**Hand-over after the visit to the stroke clinic**

The clinic sends patients home with finger exercises and then has no idea how well they are done. It wants a soft finger-sensing glove for the left hand that reports to the therapist by radio. It only measures: the patient's own muscles do the moving.

What they need:

- A bend reading for each of the five digits, from a flat hand to a full fist, showing a change of about 5 degrees.
- Patients are weak. The glove may resist any finger joint with 0.1 N m at most.
- The palm and the fingertip pads stay bare, because the exercises are spreading, pinching and holding a ball.
- Each glove is made for its wearer. The first hand is 185 mm long. Its digits measure, near the root and near the tip: thumb 22 and 19 mm, three long fingers 19 and 17, little finger 16 and 14. Finger joints bend to 90, 100 and 70 degrees, the thumb's to 55 and 80.
- The wrist fastening fits wrists of 160 to 190 mm round and opens with one hand. A helper may put the glove on.
- No more than 120 g in all. Anything carried at the wrist stands out at most 22 mm and takes at most 50 mm along the forearm, so that a sleeve goes over it.
- Five hours of use on a charge, from an ordinary USB-C charger.
- Protection to IP22. What lies on the wrist is wiped with disinfectant between sessions.

They expect to take 100 a year. To meet their budget, our works cost should stay near 250 euros a glove, tooling included and spread over the first year.

How it senses, what it is made of and who makes it are open.

**Design reasoning**

The hardest line in the brief is the resistance: 0.1 N m at a joint, on a hand that can barely close. Whatever lies along the back of a finger has a longer way to go as the finger bends. With its middle about 12.8 mm above the joint's centre, a sensor over a long finger needs some 52 mm more length between the relaxed open hand and a full fist. That figure shapes the glove.

**What reads the bend**

An inertial chip on every phalanx would give true joint angles, but that is fourteen small boards and one more on the hand, each with its wiring, and 250 euros does not carry it. One soft light guide a digit needs only a 3 mm infrared lamp at the tip and a 3 mm phototransistor at the root. Bending lets light out, and the loss is the reading. It gives one figure a digit, which is what the clinic asks for. A straight strip should give about 1.5 V, or 1.5 / 3.3 × 4096 = 1,860 counts on a 12-bit input. Over some 240 degrees of total bend that is nearly 8 counts a degree, if the whole signal is used.

The guide is clear silicone of 35 Shore A, 15 wide and 5 thick. The lamp's dome sits in a 2.6 mm pocket, which leaves 1.2 mm of rubber above and below. At 4 mm thick only 0.7 would be left. At 7 mm each strip would gain about 5 g, and five of them would use up the mass to spare. Two rails, 2 mm wide, run along the top beside a channel 1.3 deep. The row of domes in the channel ends 0.1 below the rails, so it does not rub in a clip that slides over it.

**Letting 52 mm through**

If I fix the strip at both ends, it has to stretch 52 mm over the 109 mm between its clips, or 48%. Taking 1.2 MPa for the rubber and 61 mm² of section, that is 35 N, and on a 12.8 mm lever 0.45 N m. That is over four times the limit.

So only the front is fixed. An outer clip grips the strip on the last phalanx, a middle clip on the first phalanx lets it slide, and the root floats over the back of the hand. An elastic cord draws the root back: 0.8 mm silicone, fitted 60% stretched, pulling about 0.55 N on the open hand and 1.2 N in a fist. A slip coat under the strip should keep friction at 0.3 or less. Round 240 degrees of bent finger that multiplies the pull by e^(0.3 × 4.2) = 3.5, so the front of the strip carries 4.2 N, or 0.054 N m at the joint. Bending the strip to a 15 mm radius adds 1.2 × 156 / 15 = 12 N mm. Together that is about 0.07 N m.

The cord winds on two buttons of a root clip, runs through one eye in the rear of the detector's housing and goes round an anchor on the wrist band. A slit in each button jams the tail, so the tension is set by pulling it through. The long fingers' cords go round studs in line with their strips. Those of the thumb and little finger loop through holes in the band. The roots converge toward the wrist, so the root clip is only 22 mm over its buttons. It and the housing ride on to the knuckle in a fist, so both have soles rounded like a sledge's.

**Holding on to a finger**

Each finger clip is a frame with a ring below it. A closed ring would not pass a swollen joint, so the rings are open underneath, by 80 degrees on the middle clips and 60 on the outer ones. The arms taper like a circlip's. The frame's floor cuts 0.8 mm into the bore, and that flat stops the ring from rolling. The middle clip's slot is 6.1 high at its throat and flares both ways. A 5 mm strip tilted 24 degrees over the 1.2 mm land needs 5 / cos 24° + 1.2 × tan 24° = 6.0. In the gripping clips a ridge fills a notch in each edge of the strip and squeezes it to 4 mm.

**Processes at a hundred a year**

Clips, housings and controller case come to thirteen plastic shapes. If a simple injection mould costs 3,000 euros, that is 30 euros a glove for each shape in the first year, 390 in all. The cost aim rules it out, and ring bores change with the wearer anyway. Clips and housings are printed in black PETG. The finger clips lie flat, so the arms bend within their layers and need no support. The strips are cast, and one mould serves the three long fingers. Case, lid, band clamp and switch cap are sintered PA12, which allows hooks and lips facing every way, and those that keep water out are sealed. The studs are printed resin. Band, cover and foam seals are cut from sheet.

**Under the wrist**

On the back of the wrist the electronics would block the cords, so they go underneath. With the cell beside the board the case would grow from 40 to 60 mm along the forearm, past the 50 allowed. Stacked, it is 1.2 floor + 6 cell + 1.5 gap + 1 board + 5.2 headroom + 1.6 lid = 16.5 mm. Guards for the band add 3.

The lid lies on the skin as one smooth face to wipe, so its four screws come from the outer side, on nylon washers. They clamp lid posts, board and case bosses together, and that stack sets the gasket's squeeze from 1.5 to 1.0. The seam runs below every opening, so the gasket is one unbroken ring. A leashed cap shuts the USB-C opening, and the switch is worked through a sliding cap on its own foam seal.

The case is also the buckle. One end of the silicone band is clamped to its end wall. The tail comes round the outer face on to four pegs and under two pairs of lips, and peels off by its tab.

**Wires, building and service**

Each digit has four 0.6 mm wires, twenty in all. The lamps' wires run back through slit eyelets on the clips, lie in loops over the hand that pay out as it closes, and join the detectors' wires in one sleeve potted into the lid. A blue PET film, pinned under three stud caps, covers part of the loops.

The clips are threaded on a strip first, then the housings are pushed on at both ends and the root one bonded. Loom, board and cell go into the case, and the band is clamped on. The rings go on over the fingertips, the band is wrapped, and the cords are tensioned last. A flat hand and a fist are recorded as references. To change a ring, the wires are pressed out of its eyelets and the tip housing is pulled off; for a middle ring, the outer clip comes off first.

**Check against the brief**

- Reading from flat hand to fist: missed at the knuckle. On the index finger the detector starts 45 mm behind the knuckle, the outer joints draw it 32 mm forward and the knuckle another 20, so it ends past the joint it should read. I expect about a third of the knuckle's 90 degrees to be read in a full fist. A deep grasp is judged against the recorded fist. Longer strips are no cure, as their roots would run into each other and into the studs at the wrist. Each finger must get a thin bend sensor of its own over the knuckle, fixed to the middle clip and sliding under the strip, with room for its wires in sleeve and plug; whether it reads true with the root riding over it, and what it adds to the resistance, has to be tested.
- 5 degree steps: to be tested. Wrist movement shifts the root and adds a few degrees, so the wrist must be held as it was for the references.
- Resistance: 0.07 N m worked out against 0.1 with the wrist straight, so met there if the coat keeps its friction. A wrist bent forward stretches the cords further, and that pull is still to be worked out. To be tested with wear.
- Bare palm: not shown. Strips and wires lie on the back of the hand, but under the wrist the case reaches 16 + 0.4 + 1.8 = 18.2 mm from the band's middle toward the fingers. Whether that clears the heel of the hand has to be measured on the wearer; if not, the band must sit further up the arm. Bare pads: missed in part. The front 6 to 11 mm of each digit is bare, but behind that the outer ring's arms reach round the sides of the pad and leave 6 to 9 mm open between them. Before release the outer clip must lose these arms and hold on to the nail instead; whether it stays there under the strip's full pull has to be tested.
- Fit: ring bores match the given digits, and others are printed to measure. The band as set fits about 167 mm; three holes out gives 196 and one in 158. Met, in steps of 9.5.
- One-handed opening: to be tested.
- Mass: the drawn volumes come to about 110 g. The 10 g left must carry the knuckle sensors and their wiring, so the limit is not shown to be kept; to be weighed with them on. If it comes out over, the strips must be made lighter.
- At the wrist: the case is 19.5 mm thick, and 43 mm along the forearm with the switch pad, so it meets both limits. The film reaches from 9.5 mm behind the middle stud to 40 ahead of it, 49.5 in all, so it meets the length; covering 6 mm more of the loops would miss it by 5.5. It misses the height: its front edge stands close to 30 mm off the back of the hand. Before release that edge must be brought down to 22, with the loops laid flatter; whether they and the root housings still run freely under it has to be tried.
- Five hours: 300 mAh at 25 mA is 12 hours on paper. Met, with room for ageing.
- USB-C charging: the socket and charger sit on the board. The socket's mouth lies 4.3 mm inside the case's face, so the plug's moulding has to follow it in; the opening of 12.8 × 6.8 mm passes one of 12.35 × 6.5. To be tested on the finished board.
- Report by radio: the board carries a Bluetooth module with its aerial at the edge on the thumb's side. The cell starts 4 mm in from that edge, and the nylon case lets the signal out. To be tested.
- IP22 and disinfectant: to be tested.
- Works cost: not costed. Single lamps and detectors, printing and the shared strip mould serve it; the four knuckle sensors add to it. Parts, labour and tooling must be added up before release.

The model does not have these changes yet: it still lacks the knuckle sensors, and still has the arms on the outer clips and the film's front edge and the wire loops at their old height.

Some weak spots remain, and the first two are open against the brief. The lamp housings stand 11 to 16 mm past the fingertips, so picking small things off a table is not an exercise for this glove, and they may get in the way of pinching, which is one. They must move back over the nails, unless the clinic settles for pinching with the flat of the pads, which it has to be asked. With all knuckles bent past about 70 degrees, neighbouring rings touch and hold the fingers slightly apart, which spoils the full fist. The middle clips, 24.2 mm wide over their eyelets, must become narrower. Neither change is drawn. Outer rings go on over the fingertip only; sprung sideways they may take a set. No digit has its own plug, so a broken wire means opening the case and potting the sleeve again.

design.py (build123d, millimetres) builds the pieces and their assembly, and ends with product, the parts list, where each made piece names the folder of its shop programs. Its other words: bodies: what moves as one, the first standing still; joins: how the copies of a body hold; joints: a tree, each at 0 in the pose drawn; holds_by: the pair that keeps a setting, or hand, or load; flexible: thin and springy; springs: their two ends; cables: drawn only; order: each copy with the way it comes from, and how far; show: about six seconds of the product at work; stands: false if it is held, hung or bolted down; mounted: what a wall, door or bench holds; prop: only held or worked on; slings: cloth or cord fast to two bodies; in_place: wound, tied or threaded where it sits; limbs: a latch, tab or flap that bends as part of its piece; yearly: how many are made in a year; spec: the ratings, loads, sizes and flows of such a product; drives: what moves each axis. Part 1 of 2:

FILE: design.py
"""Soft optical finger-sensing glove for stroke physiotherapy, worn on a left hand.

A clear silicone light guide lies on the back of each digit, with a lamp at its tip and a detector at its root.
Bending lets light out of it; a controller under the wrist reads the loss and sends it on by radio.
"""
import math
from collections import namedtuple
from functools import cache
from itertools import accumulate, pairwise

from build123d import *


# Light-guide strips
STRIP_W, STRIP_T = 15, 5
RAIL_W, CHANNEL_DEPTH, CHANNEL_MARGIN = 2, 1.3, 1  # two rails on top keep the lenses, which are sunk between them, off the middle clip
GLIDE_COAT = 0.02  # a clear slip coat on the underside and edges, on which the strip glides over skin and slot at a friction of 0.3 or less
LENS_D, LENS_H = 7, 1.2
PRONG_L, NOSE_L = 2.5, 12  # the fork that centres the root housing, and the taper at the tip
NOTCH_DEPTH, NOTCH_R = 1, 0.6  # a notch in each edge locks the strip in its root and outer clips
POCKET_D = 2.6  # grips the dome of a T-1 (3 mm) lamp or detector and couples its light

# One row a strip, measured along it from the detector to the lamp. curves: its stretches, as (length, bend).
# root, outer: the notches for those clips. lenses: first, pitch, count. nose: its width at the tip, and the cheeks beside the tip housing.
Strip = namedtuple("Strip", "length curves root outer lenses nose")
STRIPS = {
    "thumb": Strip(113, ((23, 0), (41, -8), (13, 0), (18, -12)), 15, 99, (24, 9, 9), (14.5, 7)),
    "finger": Strip(144, ((87, 0), (34, 21)), 16, 125, (16.5, 10.3, 12), (12, 4.5)),
    "little": Strip(139, ((89, 0), (30, 6)), 16, 123, (16, 10.3, 12), (12, 4.5)),
}

# Clips
FRAME_W, FRAME_H, FRAME_R = 18, 8.2, 1.4
ROOT_CLIP_L, MIDDLE_CLIP_L, OUTER_CLIP_L = 8, 4.6, 3.6
GRIP_SLOT = (STRIP_W - 0.1, STRIP_T - 0.2)
RIDGE_L, RIDGE_H = 2.6, (1.3, 0.4)  # a ridge all round a gripping slot fills the strip's notches and squeezes it from 5 to 4 thick
SLIDE_THROAT, SLIDE_MOUTH, SLIDE_LAND = (15.6, 6.1), (16.2, 7.7), 1.2  # the middle clip's slot flares both ways: the strip tilts 24 degrees in it without jamming
SLIDE_RISE = 0.45  # of that slot's middle over the strip's. The slot is wiped with dry PTFE lubricant at assembly
SKID, HEEL, SOLE_R = (3, 1.1), (1.5, 0.6), 0.8  # root clip and root housing ride onto the knuckle in a fist, so their undersides are rounded like a sledge's
LEAD_IN, SLOT_LEAD_IN = 0.3, 0.5
ROOT_FRAME_W, BUTTON_NECK_L, BUTTON_T = 17.2, 1, 1.4  # 22 over the domed buttons, so that the clips of neighbouring fingers pass each other
BUTTON_D, BUTTON_RIM, BUTTON_NECK_D = 8, 0.7, 5.2
CLEAT_W = 0.45  # a slit in each button's rim jams the tether's tail, which is pulled through it to set the tension
EYE_D, EYE_BORE, EYE_Y, EYE_Z = 3.6, 1.6, 10.3, -3
EYE_SLIT = 0.45  # a wire is pressed in through it, so that a ring can be changed for another size
RING_L, RING_FLAT = 3.6, 0.8  # the frame's floor flattens the bore, so the ring can't roll on the finger
RING_PALM_L = 2.4  # under the finger a middle ring is narrow, to keep out of the joint's crease
# Each ring is open under the finger by this angle. Its two arms taper like a circlip's and spring, so that it passes the joint and gives to a swollen finger.
# An outer ring goes on and off over the fingertip; a middle one can also be lifted straight off. For other hands the bores are printed to measure
MIDDLE_OPENING, OUTER_OPENING = 80, 60
RING_WALL, RING_TAPER = 1.35, 0.45  # at the sides, and how much more it is at the frame and less at the palm
RING_BLEND = 0.4  # where each arm runs into the frame
MIDDLE_BORES = {"small": 16, "medium": 19, "large": 22}
OUTER_BORES = {"small": 14, "medium": 17, "large": 19}

# Housings and optics: T-1 (3 mm) packages with leads 2.54 apart. A housing is a body, and two jaws that take the strip's end between them.
ROOT_HOUSING, TIP_HOUSING, JAW_L = (12.5, 9, 8.2), (6, 8, 7.2), 4.5
JAW_GAP, BARB_FROM, BARB_LAND, BARB_H = STRIP_T - 0.2, 2.6, 0.3, 0.6  # a barb across each jaw lies in a groove of the strip
ROOT_RAMP, ROOT_BEVEL, TIP_BEVEL = 2.5, 0.9, 0.4  # the ramp leads the root housing back under the cover
FAIRLEAD, FAIRLEAD_L, FAIRLEAD_FLOOR = (5.4, 1.5), 3, 0.9  # the tether runs through an eye in the root housing's rear
T1_D, T1_L, T1_FLANGE_D, T1_FLANGE_T, T1_SUNK = 3, 5.2, 3.8, 1, 2.7
LEAD_D, LEAD_PITCH, LEAD_SLOT = 0.5, 2.54, (4.2, 1.8)
LAMP_LEAD_L, DETECTOR_LEAD_L = 3, 9  # to the solder joints, which keep 2 mm or more from the epoxy, and which the glue pots inside each housing
SLEEVE_D, SLEEVE_L = 1.2, 3
WIRE_D = 0.6
CORD_D, CORD_STRETCH, TETHER_D, TETHER_TAIL = 0.8, 60, 0.65, 10  # a tether's cord, its stretch in per cent and its diameter on the open hand, and the spare at each end

# One row a digit. at, turn: place and yaw, pitch, roll of its middle clip. middle: where that clip lies on the strip when the hand is open.
# bones: knuckle to middle joint, and middle to end joint. ahead: the middle joint beyond the middle clip. nail: the fingertip beyond the outer ring.
Digit = namedtuple("Digit", "at turn strip middle ring bones ahead nail")
DIGITS = {
    "thumb": Digit((79.5, -65.5, 26.3), (-22, 22, 59), "thumb", 72, "large", (32,), 10, 9),
    "index": Digit((127.5, -14, 67), (4.5, -0.5, 9), "finger", 76, "medium", (43, 25), 12, 9),
    "middle": Digit((126.5, 15.5, 74.5), (10.5, -3, -2), "finger", 83.5, "medium", (47, 18), 12, 13),
    "ring": Digit((112.5, 40, 67), (16, -4.5, -14), "finger", 78, "medium", (44, 23), 12, 9),
    "little": Digit((96.5, 64, 55), (20, 2, -37), "little", 84, "small", (35, 20), 10.5, 8),
}
FINGERS = ("index", "middle", "ring", "little")
RANGES = ({"knuckle": (-10, 90), "middle joint": (0, 100), "end joint": (0, 70)}, {"knuckle": (0, 55), "end joint": (0, 80)})  # of a finger, and of the thumb
GRASP = ({"knuckle": 28, "middle joint": 45, "end joint": 28}, {"knuckle": 30, "end joint": 30})
SPREAD = 15
CURLED = {"knuckle": 60, "middle joint": 80, "end joint": 40}  # a finger swings through all of its spread once its neighbours are curled so far
CLIP_LEAN = 0.6  # the share of a strip's roll by which its rings lean outward on the finger

# Wrist band. In the wrist's frame x runs toward the little finger, y toward the elbow and z out of the back of the wrist.
WRIST_AT, WRIST_TURN = (-4.5, -12, 54.5), (13, 7, 18)
BAND_W, BAND_T, BAND_TOP = 20, 1.5, 23
BAND_TOP_R, BAND_TOP_ANGLE, BAND_SIDE_R, BAND_FLAT = 33, 44, 19, 2
BAND_HOLE_D, BAND_HOLE_Y, BAND_HOLE_PITCH = 2.2, 6, 9.5
BAND_SEAM, BAND_SEAM_Y = 0.3, 4.2  # a line sets off each row of holes from the middle of the band
BAND_SLOT, BAND_SLOT_AT = (2.5, 12), (-3 * BAND_HOLE_PITCH, -2)  # it takes the place of one pair of holes
# One end is clamped to the case. The tail goes round the case and buttons on its outer face
BAND_HOLES, PEGGED_HOLES = range(-13, 5), (-9, -10)
BAND_TAB, BAND_TAB_R, BAND_END = 12, 6, 3.5  # beyond the last holes of the tail and of the clamped end
STUD_PITCH, STUD_PLACES, COVER_PLACES = 12.5, (-1, 0, 1, 2, 3), (0, 1, 2)
CAP_D, CAP_T, STUD_COLLAR_D, STUD_COLLAR_L, COVER_COLLAR_L = 10, 1.4, 6, 1.5, 3
STUD_NECK_D, STUD_FOOT_D, STUD_FOOT_T, CAP_PIN_D, CAP_PIN_L = 4, 8, 0.7, 2.6, 2.8  # the foot lies broad and flat on the skin
# Each tether is anchored in line with its strip. Those of the long fingers go round one stud or two. Those of the thumb and the little finger,
# whose strips point past the studs, are looped through a hole of the rear row and round the band's edge
TETHER_STUDS, TETHER_HOLES, TETHER_RUN = {"index": (-1, 0), "middle": (1, 1), "ring": (2, 3)}, {"thumb": -2, "little": 6}, 10

# Cover. Its outline is laid out flat, as arcs through three points, across the hand and back from the middle stud.
COVER_T, COVER_THUMB_R, COVER_LITTLE_R = 0.5, 150, 50
COVER_FLARE, COVER_LITTLE_FLARE = 10, 20  # it rises toward the fingers and turns out at its far side, clear of the root housings
COVER_EAR_D, COVER_HOLE_D, COVER_GAP = 9, CAP_PIN_D + 0.2, 0.7  # three ears lie between the collars and the caps of the middle studs
COVER_CORNER_R = 0.5  # blunts the two rear points
COVER_REAR = [(-50, 7), (-47.5, 4), (-43, 2), (-12, -0.5), (21, 4.5), (26.5, 6.5), (30.5, 9.5)]
COVER_FRONT = [(31.3, -34), (29.5, -36), (26, -37.5), (-12, -40), (-48, -36.5), (-52, -35), (-53.4, -32)]  # keeps the film within 50 along the forearm

# Controller in its drip-proof case under the wrist, with heights from the board's underside
BOARD_L, BOARD_W, BOARD_T, BOARD_R, BOARD_HOLE_D, BOARD_KEEP_OUT = 46, 32, 1, 2, 2.4, 6
SCREWS_AT = [(x, y) for x in (-19, 12.5) for y in (-13.2, 13.2)]
LOOM_SOCKET_AT, CELL_SOCKET_AT, USB_AT, SWITCH_AT = (19.7, 0), (3, -6), (3, 13.8), (-9.5, 14.1)
RADIO_AT, CHARGER_AT = (-15, 0), (3, 4)
RADIO, RADIO_BASE_T, AERIAL_L, CHARGER = (16, 10, 2.2), 0.8, 4.5, (3, 3, 0.9)  # the aerial lies at the board's edge
LEAD_NOTCH = (6, 4)
CELL, CELL_X, CELL_GAP = (32, 20, 6), -3, 1.5  # size 602030, with its protection circuit at the +x end
CELL_LEAD_D = 0.8
CASE_PLAY, CASE_WALL, CASE_FLOOR, LID_T, HEADROOM = 0.4, 1.8, 1.2, 1.6, 5.2
PORT_BAY = 3.6  # room on the elbow's side for the switch's cap, so that the board goes straight into the lid
FOAM_T, FOAM_SQUEEZED, CASE_RIM = 1.5, 1, -2.7  # the seam runs below every opening, so its gasket is one unbroken ring
LIP_T, LIP_H, LIP_PLAY, LIP_GAP = 0.8, 1, 0.2, (-19, 11)  # the lip is low between these places, for the caps and the cell's leads
BOSS_D, PILOT_D, SCREW_SEAT_D, SCREW_SEAT_H = 4.8, 1.75, 5.6, 0.7
SCREW_D, SCREW_L, CASE_SCREW_L, SCREW_HEAD_D, SCREW_HEAD_H, SCREW_TIP_ROOM = 2.2, 9.5, 16, 4.2, 1.83, 0.6
WASHER_D, WASHER_T = 5, 0.3  # nylon, captive on the thread; it seals under the head
CASE_EDGE_R, LID_EDGE_R = 3, 1.2
PEG_HEAD_D, PEG_HEAD_T, PEG_HOOK = 3.4, 1, 0.2  # a head overhangs most on the side on which the band pulls
GUARD_W, GUARD_PLAY, GUARD_R, KEEPER, KEEPERS_X = 3, 0.3, 1.5, (10, 1.8, 1.2), (2, 22)  # guards stand over pegs and screws, and their lips keep the band's tail down
CLAMP, CLAMP_Z, CLAMP_FOOT, CLAMP_SQUEEZE, CLAMP_SINK = (3.4, 24, 6.4), -5, 1.7, 0.3, 1.4  # a bar on the end wall holds the band's fixed end
LOOM_WAYS, CELL_WAYS = 4 * len(DIGITS), 3
SH_PITCH, SH_H, SH_DEPTH, SH_MOUTH, SH_NOSE, SH_GRIP, SH_TIGHT = 1, 2.9, 4.25, 2.6, 3, 2.2, 0.04  # JST SH, side entry, friction lock
LOOM_BAY, LOOM_Y, LOOM_Z = 7, -13.3, BOARD_T + SH_H / 2  # the wires fan out in a bay beyond the board, where the plug has room to come out
LOOM_SLEEVE_D, LOOM_SLEEVE_BORE, LOOM_GRIP_D, LOOM_GRIP_Z = 4.4, 3.4, 4, 2  # the sleeve is squeezed in a hole of the lid, and potted there with silicone round the wires
LOOM_BENDS, LOOM_RUN = ((6, -135), (8, 35)), 4  # the sleeve's radii and angles on its way up to the band, and its straight end
TIE, TIE_HOLE_AT = (1.5, 0.3), (52, -7)
USB_OPENING, USB_OPENING_R, USB_AXIS = (12.8, 6.8), 2, 1.6  # passes the moulding of a USB Type-C plug, 12.35 x 6.5
USB_SHELL_W, USB_SHELL_L, USB_MOUTH, USB_MOUTH_L, USB_TONGUE = 8.94, 7.35, (8.34, 2.56), 6.2, (6.7, 0.7)
BUNG_L, BUNG_TIGHT, BUNG_WALL, FLAP_T, FLAP_RIM, FLAP_TAB = 3.2, 0.3, 1.5, 1, 0.8, (6, 5)  # the port cap shuts that opening
LEASH_L, LEASH_ROOT, LEASH_W, LEASH_HOLE_D, LEASH_PEG_D, LEASH_BARB_D = 15, 12, 3.6, 2, 2.3, 3
SWITCH, SWITCH_KNOB, SWITCH_TRAVEL = (9, 3.6, 3.5), (1.5, 2, 1.5), 2  # C&K JS102011SAQN, knob at the side
THUMB_PAD, PAD_PROUD, PAD_X, PAD_Z, PAD_PLAY, PAD_RIBS, PAD_RIB_PITCH = (6, 3.8), 3, -11.2, 2.4, 0.25, 3, 2  # the switch's cap stands out of the wall, where a fingertip slides it
SKIRT_T, SKIRT_LAP, SEAL_W, FORK_W, FORK_PLAY = 0.9, 1, 1.5, 7, 0.1  # its skirt shuts the slot from inside, on a frame of foam


def station(track, s):
    """The place s along a track. A track is two lists of (length, bend), behind and ahead of its origin; a positive bend curves down."""
    x = z = slope = 0
    left = abs(s)
    for length, bend in (*track[s > 0], (math.inf, 0)):
        run = min(left, length)
        turn = math.radians(bend) * run / length
        chord = 2 * run / turn * math.sin(turn / 2) if turn else run
        x, z = x + chord * math.cos(slope + turn / 2), z - chord * math.sin(slope + turn / 2)
        slope, left = slope + turn, left - run
    way = 1 if s > 0 else -1
    return Pos(way * x, 0, z) * Rot(0, way * math.degrees(slope), 0)


def spot(place, x=0, y=0, z=0):
    return (place * Pos(x, y, z)).position


def triple(vector):
    return [round(v, 3) for v in vector]


def heading(place, x=0, y=0, z=0):
    return triple(spot(place, x, y, z) - place.position)


def ribbon(track, start, end, low, high):
    """The side view of a band that follows a track, between two heights over it."""
    knots = {way * s for way, side in zip((-1, 1), track) for s in accumulate(length for length, _ in side)}
    knots |= {0} if track[0][0] != track[1][0] and (track[0][0][1] or track[1][0][1]) else set()
    knots = [start, *sorted(s for s in knots if start < s < end), end]

    def point(s, height):
        p = spot(station(track, s), z=height)
        return Vector(p.X, p.Z)

    with BuildSketch(Plane.XZ) as side_view:
        with BuildLine():
            for height in (low, high):
                for a, b in pairwise(knots):
                    first, middle, last = (point(s, height) for s in (a, (a + b) / 2, b))
                    if (middle - (first + last) / 2).length < 1e-6:
                        Line(first, last)
                    else:
                        ThreePointArc(first, middle, last)
            for s in (start, end):
                Line(point(s, low), point(s, high))
        make_face()
    return side_view.sketch


def attitude(at, turn):
    yaw, pitch, roll = turn
    return Pos(at) * Rot(0, 0, yaw) * Rot(0, pitch, 0) * Rot(roll, 0, 0)


def strip_track(kind):
    return [(math.inf, 0)], STRIPS[kind].curves


Seats = namedtuple("Seats", "root_housing root_clip middle_clip outer_clip tip_housing")


def housing_seats(kind):
    """The housings at both ends of a strip. Each faces +x, into the strip."""
    return Location(), station(strip_track(kind), STRIPS[kind].length) * Rot(0, 0, 180)


@cache
def strip_seats(name):
    """Where housings and clips sit on a digit, seen from its middle clip. The strip's origin is that of the root housing."""
    d = DIGITS[name]
    root, tip = housing_seats(d.strip)
    clips = [station(strip_track(d.strip), s) for s in (STRIPS[d.strip].root, d.middle, STRIPS[d.strip].outer)]
    return Seats(*(clips[1].inverse() * seat for seat in (root, *clips, tip)))


@cache
def seats(name):
    return Seats(*(attitude(DIGITS[name].at, DIGITS[name].turn) * seat for seat in strip_seats(name)))


def barbs(gap):
    """The side view of the two barbs that stand in from jaws so far apart, each with a steep back and a long lead-in."""
    crest, back = gap / 2 - BARB_H, BARB_FROM + 0.75 * BARB_H
    with BuildSketch(Plane.XZ) as side_view:
        Polygon((BARB_FROM, gap / 2), (back, crest), (back + BARB_LAND, crest), (JAW_L, gap / 2), align=None)
        mirror(about=Plane.XZ)
    return side_view.sketch


@cache
def lens():
    """A spherical dome, rooted a little under the channel's floor."""
    radius = (LENS_D ** 2 / 4 + LENS_H ** 2) / (2 * LENS_H)
    with BuildPart() as dome:
        with Locations((0, 0, LENS_H - radius)):
            Sphere(radius)
        split(bisect_by=Plane.XY.offset(-LENS_H / 3))
    return dome.part


def strip_ends(kind):
    return -PRONG_L, STRIPS[kind].length + STRIPS[kind].nose[1]


def light_guide(kind):
    # Cast in the resting curve of its digit
    row, track = STRIPS[kind], strip_track(kind)
    (root, tip), (nose_w, cheek) = housing_seats(kind), row.nose
    floor = STRIP_T / 2 - CHANNEL_DEPTH
    first, pitch, count = row.lenses
    with BuildSketch() as notches:
        flank = NOTCH_DEPTH + NOTCH_R * (math.sqrt(2) - 1)
        Polygon((0, STRIP_W / 2 - flank), (2 * flank, STRIP_W / 2 + flank), (-2 * flank, STRIP_W / 2 + flank), align=None)
        fillet(notches.vertices().sort_by(Axis.Y)[0], NOTCH_R)
        mirror(about=Plane.XZ)
    with BuildPart() as strip:
        extrude(ribbon(track, *strip_ends(kind), -STRIP_T / 2, STRIP_T / 2), amount=STRIP_W / 2, both=True)
        channel = ribbon(track, JAW_L + CHANNEL_MARGIN, row.length - JAW_L - CHANNEL_MARGIN, floor, STRIP_T)
        extrude(channel, amount=STRIP_W / 2 - RAIL_W, both=True, mode=Mode.SUBTRACT)
        with Locations(*(station(track, first + k * pitch) * Pos(0, 0, floor) for k in range(count))):
            add(lens())
        for s in (row.root, row.outer):
            extrude(station(track, s) * notches.sketch, amount=STRIP_T, both=True, mode=Mode.SUBTRACT)
        with BuildSketch(Plane(tip)):
            Polygon((-cheek, nose_w / 2), (NOSE_L - cheek, STRIP_W / 2), (-cheek, STRIP_W / 2), align=None)
            mirror(about=Plane.XZ)
        extrude(amount=STRIP_T, both=True, mode=Mode.SUBTRACT)
        for place, (_, width, _) in ((root, ROOT_HOUSING), (tip, TIP_HOUSING)):
            extrude(place * barbs(STRIP_T), amount=width / 2, both=True, mode=Mode.SUBTRACT)
            with Locations(place):
                Box(NOSE_L, width, 2 * STRIP_T, align=(Align.MAX, Align.CENTER, Align.CENTER), mode=Mode.SUBTRACT)
                add(optic_body(POCKET_D), mode=Mode.SUBTRACT)
    return strip.part


def make_thumb_strip():
    return light_guide("thumb")


def make_finger_strip():
    return light_guide("finger")


def make_little_strip():
    return light_guide("little")


def slot_mouths(clip, slot):
    """The edges where the strip enters and leaves a clip."""
    ends = clip.faces().filter_by(Axis.X).group_by(Axis.X)
    return [e for face in (*ends[0], *ends[-1]) for e in face.edges() if abs(e.center().Y) <= slot[0] / 2 + 0.01 and abs(e.center().Z) <= slot[1] / 2 + 0.01]


def grip_ridge():
    with BuildPart() as throat:
        for x, share in ((-RIDGE_L / 2, 0), (0, 1), (RIDGE_L / 2, 0)):
            with BuildSketch(Plane.YZ.offset(x)):
                Rectangle(*(size - 2 * share * height for size, height in zip(GRIP_SLOT, RIDGE_H)))
        loft(ruled=True)
    with BuildPart() as ridge:
        Box(RIDGE_L, *(size + SLOT_LEAD_IN for size in GRIP_SLOT))
        add(throat.part, mode=Mode.SUBTRACT)
    return ridge.part


def skid(end, bottom, size):
    """The side view of what comes off a lower edge to round it by a quarter ellipse."""
    length, rise = size
    with BuildSketch(Plane.XZ) as side_view:
        with Locations((end, bottom)):
            Rectangle(2 * length, 2 * rise)
        with Locations((end - math.copysign(length, end), bottom + rise)):
            Ellipse(length, rise, mode=Mode.SUBTRACT)
    return side_view.sketch


def make_root_clip():
    ridge, under = grip_ridge(), ROOT_FRAME_W / 2 + BUTTON_NECK_L
    skids = [skid(way * ROOT_CLIP_L / 2, -FRAME_H / 2, SKID) for way in (-1, 1)]
    with BuildPart() as clip:
        with BuildSketch(Plane.YZ):
            RectangleRounded(ROOT_FRAME_W, FRAME_H, FRAME_R)
            Rectangle(*GRIP_SLOT, mode=Mode.SUBTRACT)
        extrude(amount=ROOT_CLIP_L / 2, both=True)
        chamfer(slot_mouths(clip, GRIP_SLOT), LEAD_IN)
        add(ridge)
        for side_view in skids:
            extrude(side_view, amount=ROOT_FRAME_W, both=True, mode=Mode.SUBTRACT)
        with BuildSketch():
            with BuildLine():
                dome = TangentArc((0, under + BUTTON_T), (BUTTON_D / 2, under + BUTTON_RIM), tangent=(1, 0))
                Polyline(dome @ 1, (BUTTON_D / 2, under), (BUTTON_NECK_D / 2, under), (BUTTON_NECK_D / 2, ROOT_FRAME_W / 2), (0, ROOT_FRAME_W / 2), dome @ 0)
            make_face()
            fillet(vertices().group_by(Axis.X)[-1], BUTTON_RIM / 2 - 0.05)
            mirror(about=Plane.XZ)
        revolve(axis=Axis.Y)
        with Locations(*((-BUTTON_NECK_D / 2, side * (under + BUTTON_T / 2)) for side in (-1, 1))):
            Box(BUTTON_D, BUTTON_T + BUTTON_NECK_L, CLEAT_W, align=(Align.MAX, Align.CENTER, Align.CENTER), mode=Mode.SUBTRACT)
    return clip.part


def ring_drop(bore):
    """From the middle of the strip down to the middle of the finger."""
    return FRAME_H / 2 + bore / 2 - RING_FLAT


def open_ring(bore, opening):
    """Along x from its rear face, with the opening below, between two round tips."""
    tip_wall = RING_WALL - RING_TAPER * math.cos(math.radians(opening / 2))
    reach = bore * math.tan(math.radians(opening / 2))
    with BuildPart() as ring:
        with BuildSketch(Plane.YZ):
            with Locations((0, RING_TAPER)):
                Circle(bore / 2 + RING_WALL)
            Circle(bore / 2, mode=Mode.SUBTRACT)
        extrude(amount=RING_L)
        chamfer(ring.edges().filter_by(GeomType.CIRCLE).group_by(SortBy.RADIUS)[0], LEAD_IN)
        with BuildSketch(Plane.YZ):
            Polygon((0, 0), (-reach, -bore), (reach, -bore), align=None)
            with PolarLocations((bore + tip_wall) / 2, 2, -90 - opening / 2, opening, endpoint=True):
                Circle(tip_wall / 2 + 0.05, mode=Mode.SUBTRACT)
        extrude(amount=RING_L, mode=Mode.SUBTRACT)
    return ring.part


def ringed_frame(bore, length, height, opening):
    """A solid frame with a slit eyelet on each side and an open ring underneath, all flush at the rear."""
    rear, ring = Plane.YZ.offset(-length / 2), open_ring(bore, opening)
    with BuildPart() as frame:
        with BuildSketch(rear):
            with Locations((0, (height - FRAME_H) / 2)):
                RectangleRounded(FRAME_W, height, FRAME_R)
            with Locations((0, EYE_Z + 0.2)):
                Rectangle(2 * EYE_Y, FRAME_H + 2 * EYE_Z + 0.4)
        extrude(amount=length)
        with BuildSketch(rear):
            with Locations((EYE_Y, EYE_Z), (-EYE_Y, EYE_Z)):
                Circle(EYE_D / 2)
        extrude(amount=MIDDLE_CLIP_L)
        with BuildSketch(rear):
            with Locations((EYE_Y, EYE_Z), (-EYE_Y, EYE_Z)):
                Circle(EYE_BORE / 2)
                Rectangle(EYE_SLIT, EYE_D, align=(Align.CENTER, Align.MIN))
        extrude(amount=MIDDLE_CLIP_L, mode=Mode.SUBTRACT)
        with Locations((-length / 2, 0, -ring_drop(bore))):
            add(ring)
        roots = [edge for edge in frame.edges().filter_by(Axis.X).filter_by_position(Axis.Z, -FRAME_H / 2 - 0.01, -FRAME_H / 2 + 0.01) if abs(edge.length - RING_L) < 0.01]
        fillet(roots, RING_BLEND)
    return frame.part


@cache
def middle_clip(bore):
    rear, palm_side = -MIDDLE_CLIP_L / 2, -ring_drop(bore) - bore / 2
    with BuildPart() as clip:
        add(ringed_frame(bore, MIDDLE_CLIP_L, FRAME_H + 2 * SLIDE_RISE, MIDDLE_OPENING))
        for x, size in ((rear, SLIDE_MOUTH), (-SLIDE_LAND / 2, SLIDE_THROAT), (SLIDE_LAND / 2, SLIDE_THROAT), (-rear, SLIDE_MOUTH)):
            with BuildSketch(Plane.YZ.offset(x)):
                with Locations((0, SLIDE_RISE)):
                    RectangleRounded(*size, (size[1] - STRIP_T) / 3)
        loft(ruled=True, mode=Mode.SUBTRACT)
        with BuildSketch(Plane.XZ):
            Polygon((rear + RING_L, -ring_drop(bore)), (rear + RING_PALM_L, palm_side), (rear + RING_PALM_L, palm_side - 2 * RING_WALL),
                    (rear + 2 * RING_L, palm_side), align=None)
        extrude(amount=bore, both=True, mode=Mode.SUBTRACT)
    return clip.part


@cache
def outer_clip(bore):
    ridge = grip_ridge()
    with BuildPart() as clip:
        add(ringed_frame(bore, OUTER_CLIP_L, FRAME_H, OUTER_OPENING))
        for x, grow in ((-OUTER_CLIP_L / 2, LEAD_IN), (-RIDGE_L / 2, 0), (RIDGE_L / 2, 0), (OUTER_CLIP_L / 2, LEAD_IN)):
            with BuildSketch(Plane.YZ.offset(x)):
                Rectangle(*(size + 2 * grow for size in GRIP_SLOT))
        loft(ruled=True, mode=Mode.SUBTRACT)
        add(ridge)
    return clip.part


def make_small_middle_clip():
    return middle_clip(MIDDLE_BORES["small"])


def make_medium_middle_clip():
    return middle_clip(MIDDLE_BORES["medium"])


def make_large_middle_clip():
    return middle_clip(MIDDLE_BORES["large"])


def make_small_outer_clip():
    return outer_clip(OUTER_BORES["small"])


def make_medium_outer_clip():
    return outer_clip(OUTER_BORES["medium"])


def make_large_outer_clip():
    return outer_clip(OUTER_BORES["large"])


def housing(size, bevel):
    length, width, height = size
    with BuildPart() as block:
        with Locations((-length, 0)):
            Box(length + JAW_L, width, height, align=(Align.MIN, Align.CENTER, Align.CENTER))
        chamfer(block.edges().filter_by(Axis.Z).group_by(Axis.X)[0], bevel)
        chamfer(block.edges().filter_by(Axis.Y).group_by(Axis.X)[-1], LEAD_IN)
        Box(JAW_L, width, JAW_GAP, align=(Align.MIN, Align.CENTER, Align.CENTER), mode=Mode.SUBTRACT)
        with BuildSketch(Plane.YZ):
            Circle(T1_FLANGE_D / 2 + 0.1)
        extrude(amount=-T1_SUNK, mode=Mode.SUBTRACT)
        chamfer(block.edges().filter_by(GeomType.CIRCLE).sort_by(Axis.X)[-1], LEAD_IN)
        extrude(barbs(JAW_GAP), amount=width / 2, both=True)
        with BuildSketch(Plane.YZ.offset(-T1_SUNK + T1_FLANGE_T)):
            SlotOverall(*LEAD_SLOT)
        extrude(amount=-length, mode=Mode.SUBTRACT)
    return block.part


FAIRLEAD_Z = -ROOT_HOUSING[2] / 2 + FAIRLEAD_FLOOR + FAIRLEAD[1] / 2


def make_root_housing():
    """The tether's legs run in a groove in each flank, over a smooth sole, and leave by one eye, so that they hold the strip down to its very end."""
    length, width, height = ROOT_HOUSING
    eye = FAIRLEAD_L - length
    skids = [skid(JAW_L, -height / 2, SKID), skid(-length, -height / 2, HEEL)]
    with BuildPart() as block:
        add(housing(ROOT_HOUSING, ROOT_BEVEL))
        with BuildSketch(Plane.XZ):
            Polygon((-length, height / 2 - ROOT_RAMP), (ROOT_RAMP - length, height / 2), (-length, height / 2), align=None)
        extrude(amount=width, both=True, mode=Mode.SUBTRACT)
        with BuildSketch(Plane.XY.offset(FAIRLEAD_Z + FAIRLEAD[1] / 2)):
            Polygon((0, width / 2), (eye, width / 2), (eye, 0), (eye + 1, 0), (eye + FAIRLEAD_L, FAIRLEAD[0] / 3), align=None)
            mirror(about=Plane.XZ)
        extrude(amount=-FAIRLEAD[1], mode=Mode.SUBTRACT)
        for side_view in skids:
            extrude(side_view, amount=width, both=True, mode=Mode.SUBTRACT)
        with BuildSketch(Plane.YZ):
            Rectangle(2 * width, height, align=(Align.CENTER, Align.MAX))
            RectangleRounded(width, height, SOLE_R, mode=Mode.SUBTRACT)
        extrude(amount=length, both=True, mode=Mode.SUBTRACT)
        with BuildSketch(Plane.YZ.offset(-length)):
            with Locations((0, FAIRLEAD_Z)):
                RectangleRounded(*FAIRLEAD, LEAD_IN)
        extrude(amount=FAIRLEAD_L + 0.5, mode=Mode.SUBTRACT)
    return block.part


def make_tip_housing():
    return housing(TIP_HOUSING, TIP_BEVEL)


def optic_body(diameter):
    """The round-nosed body of a T-1 package, as it stands out of its housing."""
    with BuildPart() as body:
        with BuildSketch() as half:
            with Locations((-T1_SUNK, 0)):
                Rectangle(T1_L - (T1_D - diameter) / 2, diameter / 2, align=Align.MIN)
            fillet(half.vertices().group_by(Axis.X)[-1].sort_by(Axis.Y)[-1], diameter / 2 - 0.1)
        revolve(axis=Axis.X)
    return body.part


def optic(lead_length):
    with BuildPart() as part:
        add(optic_body(T1_D))
        with BuildSketch(Plane.YZ.offset(-T1_SUNK)):
            Circle(T1_FLANGE_D / 2)
        extrude(amount=T1_FLANGE_T)
        with BuildSketch(Plane.YZ.offset(-T1_SUNK)):
            with GridLocations(LEAD_PITCH, 0, 2, 1):
                Circle(LEAD_D / 2)
        extrude(amount=-lead_length)
    return part.part


def make_lamp():
    return optic(LAMP_LEAD_L)


def make_detector():
    return optic(DETECTOR_LEAD_L)


def make_lead_sleeve():
    """Shrunk over a solder joint, which lies at its origin."""
    with BuildPart() as sleeve:
        with BuildSketch(Plane.YZ):
            Circle(SLEEVE_D / 2)
            Circle(LEAD_D / 2, mode=Mode.SUBTRACT)
        extrude(amount=SLEEVE_L / 2, both=True)
        with BuildSketch(Plane.YZ):
            Circle(WIRE_D / 2 + 0.02)
        extrude(amount=-SLEEVE_L, mode=Mode.SUBTRACT)
    return sleeve.part


def solder_joint(seat, lead_length, side):
    return seat * Pos(-T1_SUNK - lead_length, side * LEAD_PITCH / 2, 0)


def bent(radius, angle, thickness):
    """A stretch of track along the middle of a sheet that is bent to an inner radius."""
    return math.radians(abs(angle)) * (radius + thickness / 2), angle


CASE_BOTTOM, LID_TOP = -CELL_GAP - CELL[2] - CASE_FLOOR, BOARD_T + HEADROOM + LID_T
CASE_START = -BOARD_L / 2 - CASE_PLAY - CASE_WALL
CASE_END = LOOM_BAY - CASE_START
LID_RIM, PORT_WALL = CASE_RIM + FOAM_SQUEEZED, BOARD_W / 2 + CASE_PLAY + PORT_BAY  # the inside of the wall that faces the elbow
CASE_SCREW_Z = CASE_BOTTOM - SCREW_SEAT_H - WASHER_T
PAD_SLOT = (THUMB_PAD[0] + SWITCH_TRAVEL + 2 * PAD_PLAY, THUMB_PAD[1] + 2 * PAD_PLAY)

# The band lies over the back of the wrist and leaves it at both sides for the case, whose lid lies on the wrist's underside.
WRIST = attitude(WRIST_AT, WRIST_TURN) * Rot(0, 0, 90)
BAND_SEAT = WRIST * Pos(0, 0, BAND_TOP + BAND_T / 2)
BAND_BACK = [bent(BAND_TOP_R, BAND_TOP_ANGLE, BAND_T), (BAND_FLAT, 0)]
WRIST_HALF = [*BAND_BACK, bent(BAND_SIDE_R, 180 - BAND_TOP_ANGLE, BAND_T)]
WRIST_SIDE = spot(station((WRIST_HALF, WRIST_HALF), sum(length for length, _ in BAND_BACK)), z=-BAND_SIDE_R - BAND_T / 2)  # the centre of that side's arc
BOARD_AT = WRIST_SIDE + Vector(BAND_SIDE_R - CASE_END, 0, -BAND_SIDE_R - LID_TOP)
BOARD_SEAT = BAND_SEAT * Pos(BOARD_AT)


def band_track():
    """On the thumb's side it runs along the tangent from the wrist to the case's lower edge; on the other it hangs straight."""
    to_edge = BOARD_AT + Vector(CASE_START + CASE_EDGE_R + WRIST_SIDE.X, 0, CASE_BOTTOM + CASE_EDGE_R - WRIST_SIDE.Z)
    drop = math.sqrt(to_edge.length ** 2 - (BAND_SIDE_R - CASE_EDGE_R) ** 2)
    lean = math.degrees(math.atan2(-to_edge.Z, -to_edge.X) - math.atan2(drop, BAND_SIDE_R - CASE_EDGE_R))
    return ([*BAND_BACK, bent(BAND_SIDE_R, 90 - BAND_TOP_ANGLE + lean, BAND_T), (drop, 0), bent(CASE_EDGE_R, 90 - lean, BAND_T)],
            [*BAND_BACK, bent(BAND_SIDE_R, 90 - BAND_TOP_ANGLE, BAND_T)])


BAND_TRACK = band_track()
BAND_CLAMPED_AT = sum(length for length, _ in BAND_TRACK[1]) + BAND_SIDE_R + LID_TOP - CLAMP_Z
BAND_FROM, BAND_TO = BAND_HOLES[0] * BAND_HOLE_PITCH - BAND_TAB, BAND_CLAMPED_AT + BAND_END
BAND_HOLE_PAIRS = [*(k * BAND_HOLE_PITCH for k in BAND_HOLES), BAND_CLAMPED_AT]
BAND_HOLES_AT = [*((s, side * BAND_HOLE_Y) for s in BAND_HOLE_PAIRS if s != BAND_SLOT_AT[0] for side in (-1, 1)),
                 TIE_HOLE_AT, (TETHER_HOLES["little"] * BAND_HOLE_PITCH, BAND_HOLE_Y)]
BAND_SEAM_SPAN = (BAND_SLOT_AT[0] - BAND_HOLE_PITCH, TIE_HOLE_AT[0] - BAND_HOLE_PITCH)
STUD_SEATS = {k: BAND_SEAT * station(BAND_TRACK, k * STUD_PITCH) for k in STUD_PLACES}


def make_wrist_band():
    with BuildPart() as band:
        extrude(ribbon(BAND_TRACK, BAND_FROM, BAND_TO, -BAND_T / 2, BAND_T / 2), amount=BAND_W / 2, both=True)
        fillet(band.faces().sort_by_distance(spot(station(BAND_TRACK, BAND_FROM)))[0].edges().filter_by(Axis.Z), BAND_TAB_R)
        with Locations(*(station(BAND_TRACK, s) * Pos(0, y) for s, y in BAND_HOLES_AT)):
            Cylinder(BAND_HOLE_D / 2, 2 * BAND_T, mode=Mode.SUBTRACT)
        with Locations(*(station(BAND_TRACK, k * STUD_PITCH) for k in STUD_PLACES)):
            Cylinder(STUD_NECK_D / 2, 2 * BAND_T, mode=Mode.SUBTRACT)
        with BuildSketch(Plane(station(BAND_TRACK, BAND_SLOT_AT[0]) * Pos(0, BAND_SLOT_AT[1]))):
            SlotOverall(BAND_SLOT[1], BAND_SLOT[0], rotation=90)
        extrude(amount=BAND_T, both=True, mode=Mode.SUBTRACT)
        for side in (-1, 1):
            seam = Pos(0, side * BAND_SEAM_Y) * ribbon(BAND_TRACK, *BAND_SEAM_SPAN, BAND_T / 2 - BAND_SEAM, BAND_T)
            extrude(seam, amount=BAND_SEAM / 2, both=True, mode=Mode.SUBTRACT)
    return band.part


def collar_top(carries_cover):
    """The face of a stud on which its cap, or the cover, lies."""
    return Pos(0, 0, BAND_T / 2 + COVER_COLLAR_L) * Rot(-COVER_FLARE, 0, 0) if carries_cover else Pos(0, 0, BAND_T / 2 + STUD_COLLAR_L)


def cap_seat(k):
    return STUD_SEATS[k] * collar_top(k in COVER_PLACES) * Pos(0, 0, COVER_GAP * (k in COVER_PLACES))


def stud(carries_cover):
    """Buttoned through the band from the inside. Its collar takes the bight of a tether, and the pin of its cap."""
    under, top = -BAND_T / 2 - 0.1, collar_top(carries_cover)
    with BuildPart() as post:
        with BuildSketch(Plane.XZ) as half:
            with BuildLine():
                Polyline((0, under - STUD_FOOT_T), (STUD_FOOT_D / 2, under - STUD_FOOT_T), (STUD_FOOT_D / 2, under), (STUD_NECK_D / 2, under),
                         (STUD_NECK_D / 2, BAND_T / 2), (STUD_COLLAR_D / 2, BAND_T / 2), (STUD_COLLAR_D / 2, 2 * COVER_COLLAR_L), (0, 2 * COVER_COLLAR_L), close=True)
            make_face()
            fillet(half.vertices().group_by(Axis.X)[-1].sort_by(Axis.Y)[0], STUD_FOOT_T - 0.1)
        revolve(axis=Axis.Z)
        split(bisect_by=Plane(top), keep=Keep.BOTTOM)
        with Locations(top):
            CounterSinkHole(CAP_PIN_D / 2 + 0.05, CAP_PIN_D / 2 + LEAD_IN, CAP_PIN_L + 0.1 if not carries_cover else CAP_PIN_L - COVER_GAP, 90)
    return post.part


def make_stud():
    return stud(carries_cover=False)


def make_cover_stud():
    return stud(carries_cover=True)


def make_stud_cap():
    with BuildPart() as cap:
        Cylinder(CAP_D / 2, CAP_T, align=(Align.CENTER, Align.CENTER, Align.MIN))
        fillet(cap.edges().sort_by(Axis.Z)[-1], CAP_T / 2)
        Cylinder(CAP_PIN_D / 2, CAP_PIN_L, align=(Align.CENTER, Align.CENTER, Align.MAX))
        chamfer(cap.edges().sort_by(Axis.Z)[0], LEAD_IN)
    return cap.part


COVER_SEAT = cap_seat(COVER_PLACES[1]) * Pos(0, 0, -COVER_T / 2 - 0.03)
COVER_CROWN = bent(BAND_TOP_R + BAND_T + COVER_COLLAR_L + COVER_GAP - COVER_T, math.degrees(STUD_PITCH / (BAND_TOP_R + BAND_T / 2)), COVER_T)
COVER_TRACK = ([COVER_CROWN, (CAP_D / 2, 0), bent(COVER_THUMB_R, 12, COVER_T)], [COVER_CROWN, (CAP_D / 2, 0), bent(COVER_LITTLE_R, -COVER_LITTLE_FLARE, COVER_T)])
COVER_EARS = [((k - COVER_PLACES[1]) * COVER_CROWN[0], spot(COVER_SEAT.inverse() * cap_seat(k)).Y) for k in COVER_PLACES]


def cover_outline():
    """The edge of the flat film."""
    with BuildSketch() as film:
        with BuildLine():
            for row in (COVER_REAR, COVER_FRONT):
                for k in range(0, len(row) - 1, 2):
                    ThreePointArc(*row[k:k + 3])
            Line(COVER_REAR[-1], COVER_FRONT[0])
            Line(COVER_FRONT[-1], COVER_REAR[0])
        make_face()
        fillet([film.vertices().sort_by_distance(corner)[0] for corner in (COVER_REAR[0], COVER_REAR[-1])], COVER_CORNER_R)
        with Locations(*COVER_EARS):
            Circle(COVER_EAR_D / 2)
    return film.face().outer_wire()


def make_cover():
    outline = cover_outline()

    def from_above(edge):
        return [tuple(spot(station(COVER_TRACK, p.X), y=p.Y))[:2] for p in (edge @ (k / 8) for k in range(9))]

    with BuildPart() as cover:
        extrude(ribbon(COVER_TRACK, outline.bounding_box().min.X - 2, outline.bounding_box().max.X + 2, -COVER_T / 2, COVER_T / 2), amount=60, both=True)
        with BuildSketch():
            with BuildLine():
                for edge in outline.edges():
                    Spline(from_above(edge))
            make_face()
        extrude(amount=40, both=True, mode=Mode.INTERSECT)
        with Locations(*(station(COVER_TRACK, s) * Pos(0, y) for s, y in COVER_EARS)):
            Cylinder(COVER_HOLE_D / 2, 4 * COVER_T, mode=Mode.SUBTRACT)
    return cover.part


LOOM_SEAT = BOARD_SEAT * Pos(*LOOM_SOCKET_AT, BOARD_T)
CELL_PLUG_SEAT = BOARD_SEAT * Pos(*CELL_SOCKET_AT, BOARD_T) * Rot(0, 0, -90)
SWITCH_SEAT = BOARD_SEAT * Pos(*SWITCH_AT, BOARD_T)
PORT_PLACE = Pos(USB_AT[0], PORT_WALL + CASE_WALL, BOARD_T + USB_AXIS) * Rot(-90, 0, 0)  # on the lid, with z outward and y away from the skin
PAD_PLACE = Pos(PAD_X, PORT_WALL - FOAM_SQUEEZED, PAD_Z) * Rot(-90, 0, 0)  # likewise, where the skirt bears on its seal
CLAMP_SEAT = BOARD_SEAT * Pos(CASE_END, 0, CLAMP_Z)
CLAMP_SCREW_X = BAND_T - CLAMP_SQUEEZE + CLAMP[0] - CLAMP_SINK
SLEEVE_SEAT = BOARD_SEAT * Pos(CASE_END - CASE_WALL - 0.5, LOOM_Y, LOOM_GRIP_Z)
SLEEVE_TRACK = ([], [(CASE_WALL + 1, 0), *(bent(radius, angle, 0) for radius, angle in LOOM_BENDS), (LOOM_RUN, 0)])
SLEEVE_KNOTS = [0, *accumulate(length for length, _ in SLEEVE_TRACK[1])]
TIE_SEAT = BAND_SEAT * station(BAND_TRACK, TIE_HOLE_AT[0]) * Pos(0, TIE_HOLE_AT[1])


def case_outline(offset):
    """The board's outline with the bays for loom and ports, grown by the board's play and a further offset."""
    grow = CASE_PLAY + offset
    with BuildSketch() as outline:
        with Locations((LOOM_BAY / 2, PORT_BAY / 2)):
            RectangleRounded(BOARD_L + LOOM_BAY + 2 * grow, BOARD_W + PORT_BAY + 2 * grow, BOARD_R + grow)
    return outline.sketch


def boss_ribs(places):
    """A rib from each of these bosses to the nearer long wall."""
    with BuildSketch() as ribs:
        for x, y in places:
            wall = PORT_WALL if y > 0 else PORT_BAY - PORT_WALL
            with Locations((x, (y + wall) / 2)):
                Rectangle(CASE_FLOOR, abs(wall - y) + CASE_WALL / 2)
    return ribs.sketch


def band_peg():
    """Points away from the wrist, down from the case's outer face."""
    with BuildPart() as peg:
        Cylinder(BAND_HOLE_D / 2, BAND_T + LEAD_IN, align=(Align.CENTER, Align.CENTER, Align.MAX))
        with Locations((PEG_HOOK, 0, -BAND_T - 0.1)):
            Cylinder(PEG_HEAD_D / 2, PEG_HEAD_T, align=(Align.CENTER, Align.CENTER, Align.MAX))
        fillet(peg.edges().sort_by(Axis.Z)[0], PEG_HEAD_T - 0.1)
    return peg.part

def make_case():
    """Its screws go in from the outer face. It is also the band's buckle: the tail is pulled round it, pressed on four pegs and thumbed in under the lips."""
    floor, lane, guard_h = CASE_BOTTOM + CASE_FLOOR, BAND_W / 2 + GUARD_PLAY, BAND_T + GUARD_PLAY + KEEPER[2]
    pegs = [(station(BAND_TRACK, k * BAND_HOLE_PITCH).position.X - BOARD_AT.X, side * BAND_HOLE_Y, CASE_BOTTOM) for k in PEGGED_HOLES for side in (-1, 1)]
    peg, clamp_pilot = band_peg(), SCREW_L - CLAMP_SCREW_X + SCREW_TIP_ROOM
    first, second, clear = SCREWS_AT[0][0], SCREWS_AT[-1][0], SCREW_SEAT_D / 2 + GUARD_PLAY
    with BuildPart() as hollow:
        with BuildSketch(Plane.XY.offset(floor)):
            add(case_outline(0))
        extrude(amount=CASE_RIM - CASE_FLOOR - floor)
        fillet(hollow.edges().group_by(Axis.Z)[0], CASE_EDGE_R - CASE_WALL)
        with BuildSketch(Plane.XY.offset(CASE_RIM - CASE_FLOOR)):
            add(case_outline(-LIP_PLAY - LIP_T))
        extrude(amount=LID_TOP)
    with BuildPart() as case:
        with BuildSketch(Plane.XY.offset(CASE_BOTTOM)):
            add(case_outline(CASE_WALL))
        extrude(amount=CASE_RIM - CASE_BOTTOM)
        fillet(case.edges().group_by(Axis.Z)[0], CASE_EDGE_R)
        # The lip, which holds the gasket in place and centres the lid
        with BuildSketch(Plane.XY.offset(CASE_RIM)):
            add(case_outline(-LIP_PLAY))
        extrude(amount=FOAM_SQUEEZED + LIP_H)
        chamfer(case.edges().group_by(Axis.Z)[-1], LEAD_IN)
        with Locations((LIP_GAP[0], 0, LID_RIM)):
            Box(LIP_GAP[1] - LIP_GAP[0], 2 * BOARD_W, 2 * LIP_H, align=(Align.MIN, Align.CENTER, Align.MIN), mode=Mode.SUBTRACT)
        add(hollow.part, mode=Mode.SUBTRACT)
        # Bosses under the board, and seats for the screws' washers
        with BuildSketch(Plane.XY.offset(CASE_RIM)):
            add(boss_ribs(SCREWS_AT))
        extrude(amount=floor - CASE_RIM)
        with BuildSketch():
            with Locations(*SCREWS_AT):
                Circle(BOSS_D / 2)
        extrude(amount=floor)
        with BuildSketch(Plane.XY.offset(floor)):
            with Locations(*SCREWS_AT):
                Circle(SCREW_SEAT_D / 2)
        extrude(amount=-CASE_FLOOR - SCREW_SEAT_H)
        with Locations(*SCREWS_AT):
            Hole(BOARD_HOLE_D / 2)
        # Bosses for the screws of the band's clamp
        with BuildSketch(Plane.YZ.offset(CASE_END - CASE_WALL)):
            with Locations((-BAND_HOLE_Y, CLAMP_Z), (BAND_HOLE_Y, CLAMP_Z)):
                Circle(BOSS_D / 2)
                Rectangle(BOSS_D, CLAMP_Z - floor, align=(Align.CENTER, Align.MAX))
        extrude(amount=CASE_WALL - clamp_pilot - CASE_FLOOR)
        with Locations(*(Pos(CASE_END, side * BAND_HOLE_Y, CLAMP_Z) * Rot(0, 90, 0) for side in (-1, 1))):
            CounterSinkHole(PILOT_D / 2, PILOT_D / 2 + LEAD_IN, clamp_pilot, 90)
        # Pegs, guards and lips for the band's tail
        with Locations(*pegs):
            add(peg)
        for side in (-1, 1):
            with BuildSketch(Plane.XZ.offset(-side * (lane + GUARD_W / 2))) as guard:
                for start, end in ((first + clear, second - clear), (second + clear, CASE_END - CASE_EDGE_R)):
                    with Locations((start, CASE_BOTTOM)):
                        Rectangle(end - start, guard_h, align=(Align.MIN, Align.MAX))
                fillet(guard.vertices().group_by(Axis.Y)[0], GUARD_R)
            extrude(amount=GUARD_W / 2, both=True)
        with BuildSketch(Plane.XY.offset(CASE_BOTTOM - guard_h)):
            with Locations(*((x, side * lane) for x in KEEPERS_X for side in (-1, 1))):
                SlotOverall(KEEPER[0], 2 * KEEPER[1])
        extrude(amount=KEEPER[2])
    return case.part


def make_lid():
    """Its top lies on the wrist, and is one smooth face that can be wiped. The screws draw its posts down on the board, which sets the gasket's squeeze."""
    ceiling = LID_TOP - LID_T
    with BuildPart() as lid:
        with BuildSketch(Plane.XY.offset(LID_RIM)):
            add(case_outline(CASE_WALL))
        extrude(amount=LID_TOP - LID_RIM)
        fillet(lid.edges().group_by(Axis.Z)[-1], LID_EDGE_R)
        with BuildSketch(Plane.XY.offset(LID_RIM)):
            add(case_outline(0))
        extrude(amount=ceiling - LID_RIM, mode=Mode.SUBTRACT)
        # Posts with blind pilot holes
        with BuildSketch(Plane.XY.offset(BOARD_T)):
            with Locations(*SCREWS_AT):
                Circle(BOSS_D / 2)
            add(boss_ribs([(x, y) for x, y in SCREWS_AT if y < 0]))
        extrude(amount=HEADROOM)
        with Locations(*(Pos(x, y, BOARD_T) * Rot(180, 0, 0) for x, y in SCREWS_AT)):
            CounterSinkHole(PILOT_D / 2, PILOT_D / 2 + LEAD_IN, CASE_SCREW_Z + CASE_SCREW_L + SCREW_TIP_ROOM - BOARD_T, 90)
        # Ways for the loom, the charging plug, the port cap's leash and the switch's cap
        with Locations(Pos(CASE_END, LOOM_Y, LOOM_GRIP_Z) * Rot(0, 90, 0)):
            CounterSinkHole(LOOM_GRIP_D / 2, LOOM_GRIP_D / 2 + LEAD_IN, CASE_WALL + 1, 90)
        with BuildSketch(Plane(PORT_PLACE)):
            RectangleRounded(*USB_OPENING, USB_OPENING_R)
            with Locations((LEASH_L, 0)):
                Circle(LEASH_HOLE_D / 2)
        extrude(amount=-CASE_WALL, mode=Mode.SUBTRACT)
        with BuildSketch(Plane(PAD_PLACE)):
            RectangleRounded(*PAD_SLOT, SLOT_LEAD_IN)
        extrude(amount=FOAM_SQUEEZED + CASE_WALL, mode=Mode.SUBTRACT)
    return lid.part


def make_case_gasket():
    """Closed-cell silicone sponge, drawn at its free thickness; the lid squeezes it by a third."""
    with BuildPart() as gasket:
        with BuildSketch():
            add(case_outline(CASE_WALL - LIP_PLAY))
            add(case_outline(-LIP_PLAY), mode=Mode.SUBTRACT)
        extrude(amount=FOAM_T)
    return gasket.part


def make_switch_seal():
    """The same sponge, stuck round the slot inside the lid and greased; the cap's skirt squeezes it by a third."""
    with BuildPart() as seal:
        with BuildSketch():
            RectangleRounded(*(size + 2 * SEAL_W for size in PAD_SLOT), SLOT_LEAD_IN + SEAL_W)
            RectangleRounded(*PAD_SLOT, SLOT_LEAD_IN, mode=Mode.SUBTRACT)
        extrude(amount=FOAM_T)
    return seal.part


def make_switch_cap():
    """A ribbed pad on a skirt. Its fork takes the switch's knob and bears on the switch's face, so the board shuts it in."""
    top = FOAM_SQUEEZED + CASE_WALL + PAD_PROUD
    back = SWITCH_AT[1] + SWITCH[1] / 2 - (PORT_WALL - FOAM_SQUEEZED)
    with BuildPart() as cap:
        with BuildSketch(Plane.XY.offset(back)):
            with Locations((SWITCH_AT[0] - PAD_X, PAD_Z - BOARD_T - PAD_PLAY)):
                Rectangle(FORK_W, SWITCH[2] - PAD_PLAY, align=(Align.CENTER, Align.MAX))
                Rectangle(SWITCH_KNOB[0] + 2 * FORK_PLAY, SWITCH[2], align=(Align.CENTER, Align.MAX), mode=Mode.SUBTRACT)
        extrude(amount=-back - SKIRT_T)
        chamfer(cap.edges().group_by(Axis.Y)[-1].group_by(Axis.Z)[0] + cap.edges().filter_by(Axis.Z).group_by(Axis.Y)[-1], SLOT_LEAD_IN)
        with BuildSketch():
            RectangleRounded(PAD_SLOT[0] + 2 * SKIRT_LAP + SWITCH_TRAVEL, PAD_SLOT[1] + 2 * SEAL_W, SEAL_W)
        extrude(amount=-SKIRT_T)
        with BuildSketch():
            RectangleRounded(*THUMB_PAD, SLOT_LEAD_IN + LEAD_IN)
        extrude(amount=top)
        fillet(cap.edges().group_by(Axis.Z)[-1], SLOT_LEAD_IN)
        with BuildSketch(Plane.XZ):
            with Locations((0, top)):
                with GridLocations(PAD_RIB_PITCH, 0, PAD_RIBS - 1, 1):
                    Circle(PAD_RIB_PITCH / 4)
        extrude(amount=THUMB_PAD[1], both=True, mode=Mode.SUBTRACT)
    return cap.part


def make_port_cap():
    """A hollow bung on a flap with a pull tab. Its leash is buttoned through the lid's wall, so that it hangs there while the cell is charged."""
    bung = [size + 2 * BUNG_TIGHT for size in USB_OPENING]
    tab_end = USB_OPENING[1] / 2 + FLAP_RIM + FLAP_TAB[1]
    with BuildPart() as cap:
        with BuildSketch():
            RectangleRounded(*bung, USB_OPENING_R + BUNG_TIGHT)
        extrude(amount=-BUNG_L)
        chamfer(cap.edges().group_by(Axis.Z)[0], 2 * BUNG_TIGHT)
        with BuildSketch():
            RectangleRounded(*(size - 2 * BUNG_WALL for size in bung), USB_OPENING_R + BUNG_TIGHT - BUNG_WALL)
        extrude(amount=-BUNG_L, mode=Mode.SUBTRACT)
        with BuildSketch():
            RectangleRounded(*(size + 2 * FLAP_RIM for size in USB_OPENING), USB_OPENING_R + FLAP_RIM)
            RectangleRounded(FLAP_TAB[0], tab_end, FLAP_T, align=(Align.CENTER, Align.MIN))
            with Locations((LEASH_L / 2, 0)):
                SlotCenterToCenter(LEASH_L, LEASH_W)
        extrude(amount=FLAP_T)
        with BuildSketch(Plane.XY.offset(FLAP_T)):
            with Locations((0, tab_end - FLAP_T)):
                SlotOverall(FLAP_TAB[0] - FLAP_T, 1.5 * FLAP_T)
        extrude(amount=FLAP_T)
        with BuildSketch(Plane.XZ):
            with Locations((LEASH_L, 0)):
                Polygon((0, 0), (0, -CASE_WALL - LEASH_HOLE_D), (LEASH_HOLE_D / 3, -CASE_WALL - LEASH_HOLE_D), (LEASH_BARB_D / 2, -CASE_WALL - LEAD_IN),
                        (LEASH_BARB_D / 2, -CASE_WALL), (LEASH_PEG_D / 2, -CASE_WALL), (LEASH_PEG_D / 2, 0), align=None)
        revolve(axis=Axis((LEASH_L, 0, 0), (0, 0, 1)))
    return cap.part


def make_band_clamp():
    """Its feet stop on the case's end wall when the band is squeezed by a fifth; its screws go through the band's last holes."""
    thickness, length, height = CLAMP
    gap = BAND_T - CLAMP_SQUEEZE
    with BuildPart() as bar:
        Box(gap + thickness, length, height, align=(Align.MIN, Align.CENTER, Align.CENTER))
        fillet(bar.faces().sort_by(Axis.X)[-1].edges(), SLOT_LEAD_IN)
        Box(gap, length - 2 * CLAMP_FOOT, height, align=(Align.MIN, Align.CENTER, Align.CENTER), mode=Mode.SUBTRACT)
        with Locations(*(Pos(gap + thickness, side * BAND_HOLE_Y) * Rot(0, 90, 0) for side in (-1, 1))):
            CounterBoreHole(BOARD_HOLE_D / 2, SCREW_HEAD_D / 2 + LIP_PLAY, CLAMP_SINK)
    return bar.part


def make_loom_sleeve():
    """Holds all twenty wires on their fixed run from the band into the case."""
    with BuildPart() as sleeve:
        with BuildLine():
            for (_, bend), (a, b) in zip(SLEEVE_TRACK[1], pairwise(SLEEVE_KNOTS)):
                first, middle, last = (spot(station(SLEEVE_TRACK, s)) for s in (a, (a + b) / 2, b))
                ThreePointArc(first, middle, last) if bend else Line(first, last)
        with BuildSketch(Plane.YZ):
            Circle(LOOM_SLEEVE_D / 2)
            Circle(LOOM_SLEEVE_BORE / 2, mode=Mode.SUBTRACT)
        sweep()
    return sleeve.part


def make_loom_tie():
    """Lacing tape round the sleeve's mouth and through a hole of the band."""
    width, thickness = TIE
    centre = spot(TIE_SEAT.inverse() * SLEEVE_SEAT * station(SLEEVE_TRACK, SLEEVE_KNOTS[-1] - LOOM_RUN / 2))
    with BuildPart() as tie:
        for grow, mode in ((thickness, Mode.ADD), (0, Mode.SUBTRACT)):
            wide, narrow = LOOM_SLEEVE_D / 2 + grow, BAND_T / 2 + grow
            a, b = Vector(centre.Y, centre.Z), Vector(-BAND_T / 2, 0)
            turn = math.degrees(math.acos((wide - narrow) / (b - a).length))
            with BuildSketch(Plane.YZ):
                for middle, radius in ((a, wide), (b, narrow)):
                    with Locations(middle):
                        Circle(radius)
                up, down = ((b - a).normalized().rotate(Axis.Z, way * turn) for way in (1, -1))
                Polygon(a + down * wide, b + down * narrow, b + up * narrow, a + up * wide, align=None)
            extrude(amount=width / 2, both=True, mode=mode)
    return tie.part


def make_controller_board():
    with BuildPart() as board:
        with BuildSketch():
            RectangleRounded(BOARD_L, BOARD_W, BOARD_R)
            with Locations((CELL_SOCKET_AT[0], -BOARD_W / 2)):
                RectangleRounded(LEAD_NOTCH[0], 2 * LEAD_NOTCH[1], 1, mode=Mode.SUBTRACT)
            with Locations(*SCREWS_AT):
                Circle(BOARD_HOLE_D / 2, mode=Mode.SUBTRACT)
        extrude(amount=BOARD_T)
    return board.part


def make_cell():
    with BuildPart() as cell:
        Box(*CELL, align=(Align.CENTER, Align.CENTER, Align.MIN))
        fillet(cell.edges().filter_by(Axis.X), CELL[2] / 4)
    return cell.part


def plug_nose(ways, tight=0):
    """The section of a plug where it enters its socket; the rib on top keys it."""
    with BuildSketch(Plane.YZ.offset(SH_MOUTH)) as nose:
        with Locations((0, SH_H / 2)):
            Rectangle((ways + 0.6) * SH_PITCH + tight, SH_H - 1.2)
        with Locations((0, SH_H / 2 + 0.3)):
            Rectangle(SH_PITCH, SH_H - 1.2)
    return nose.sketch
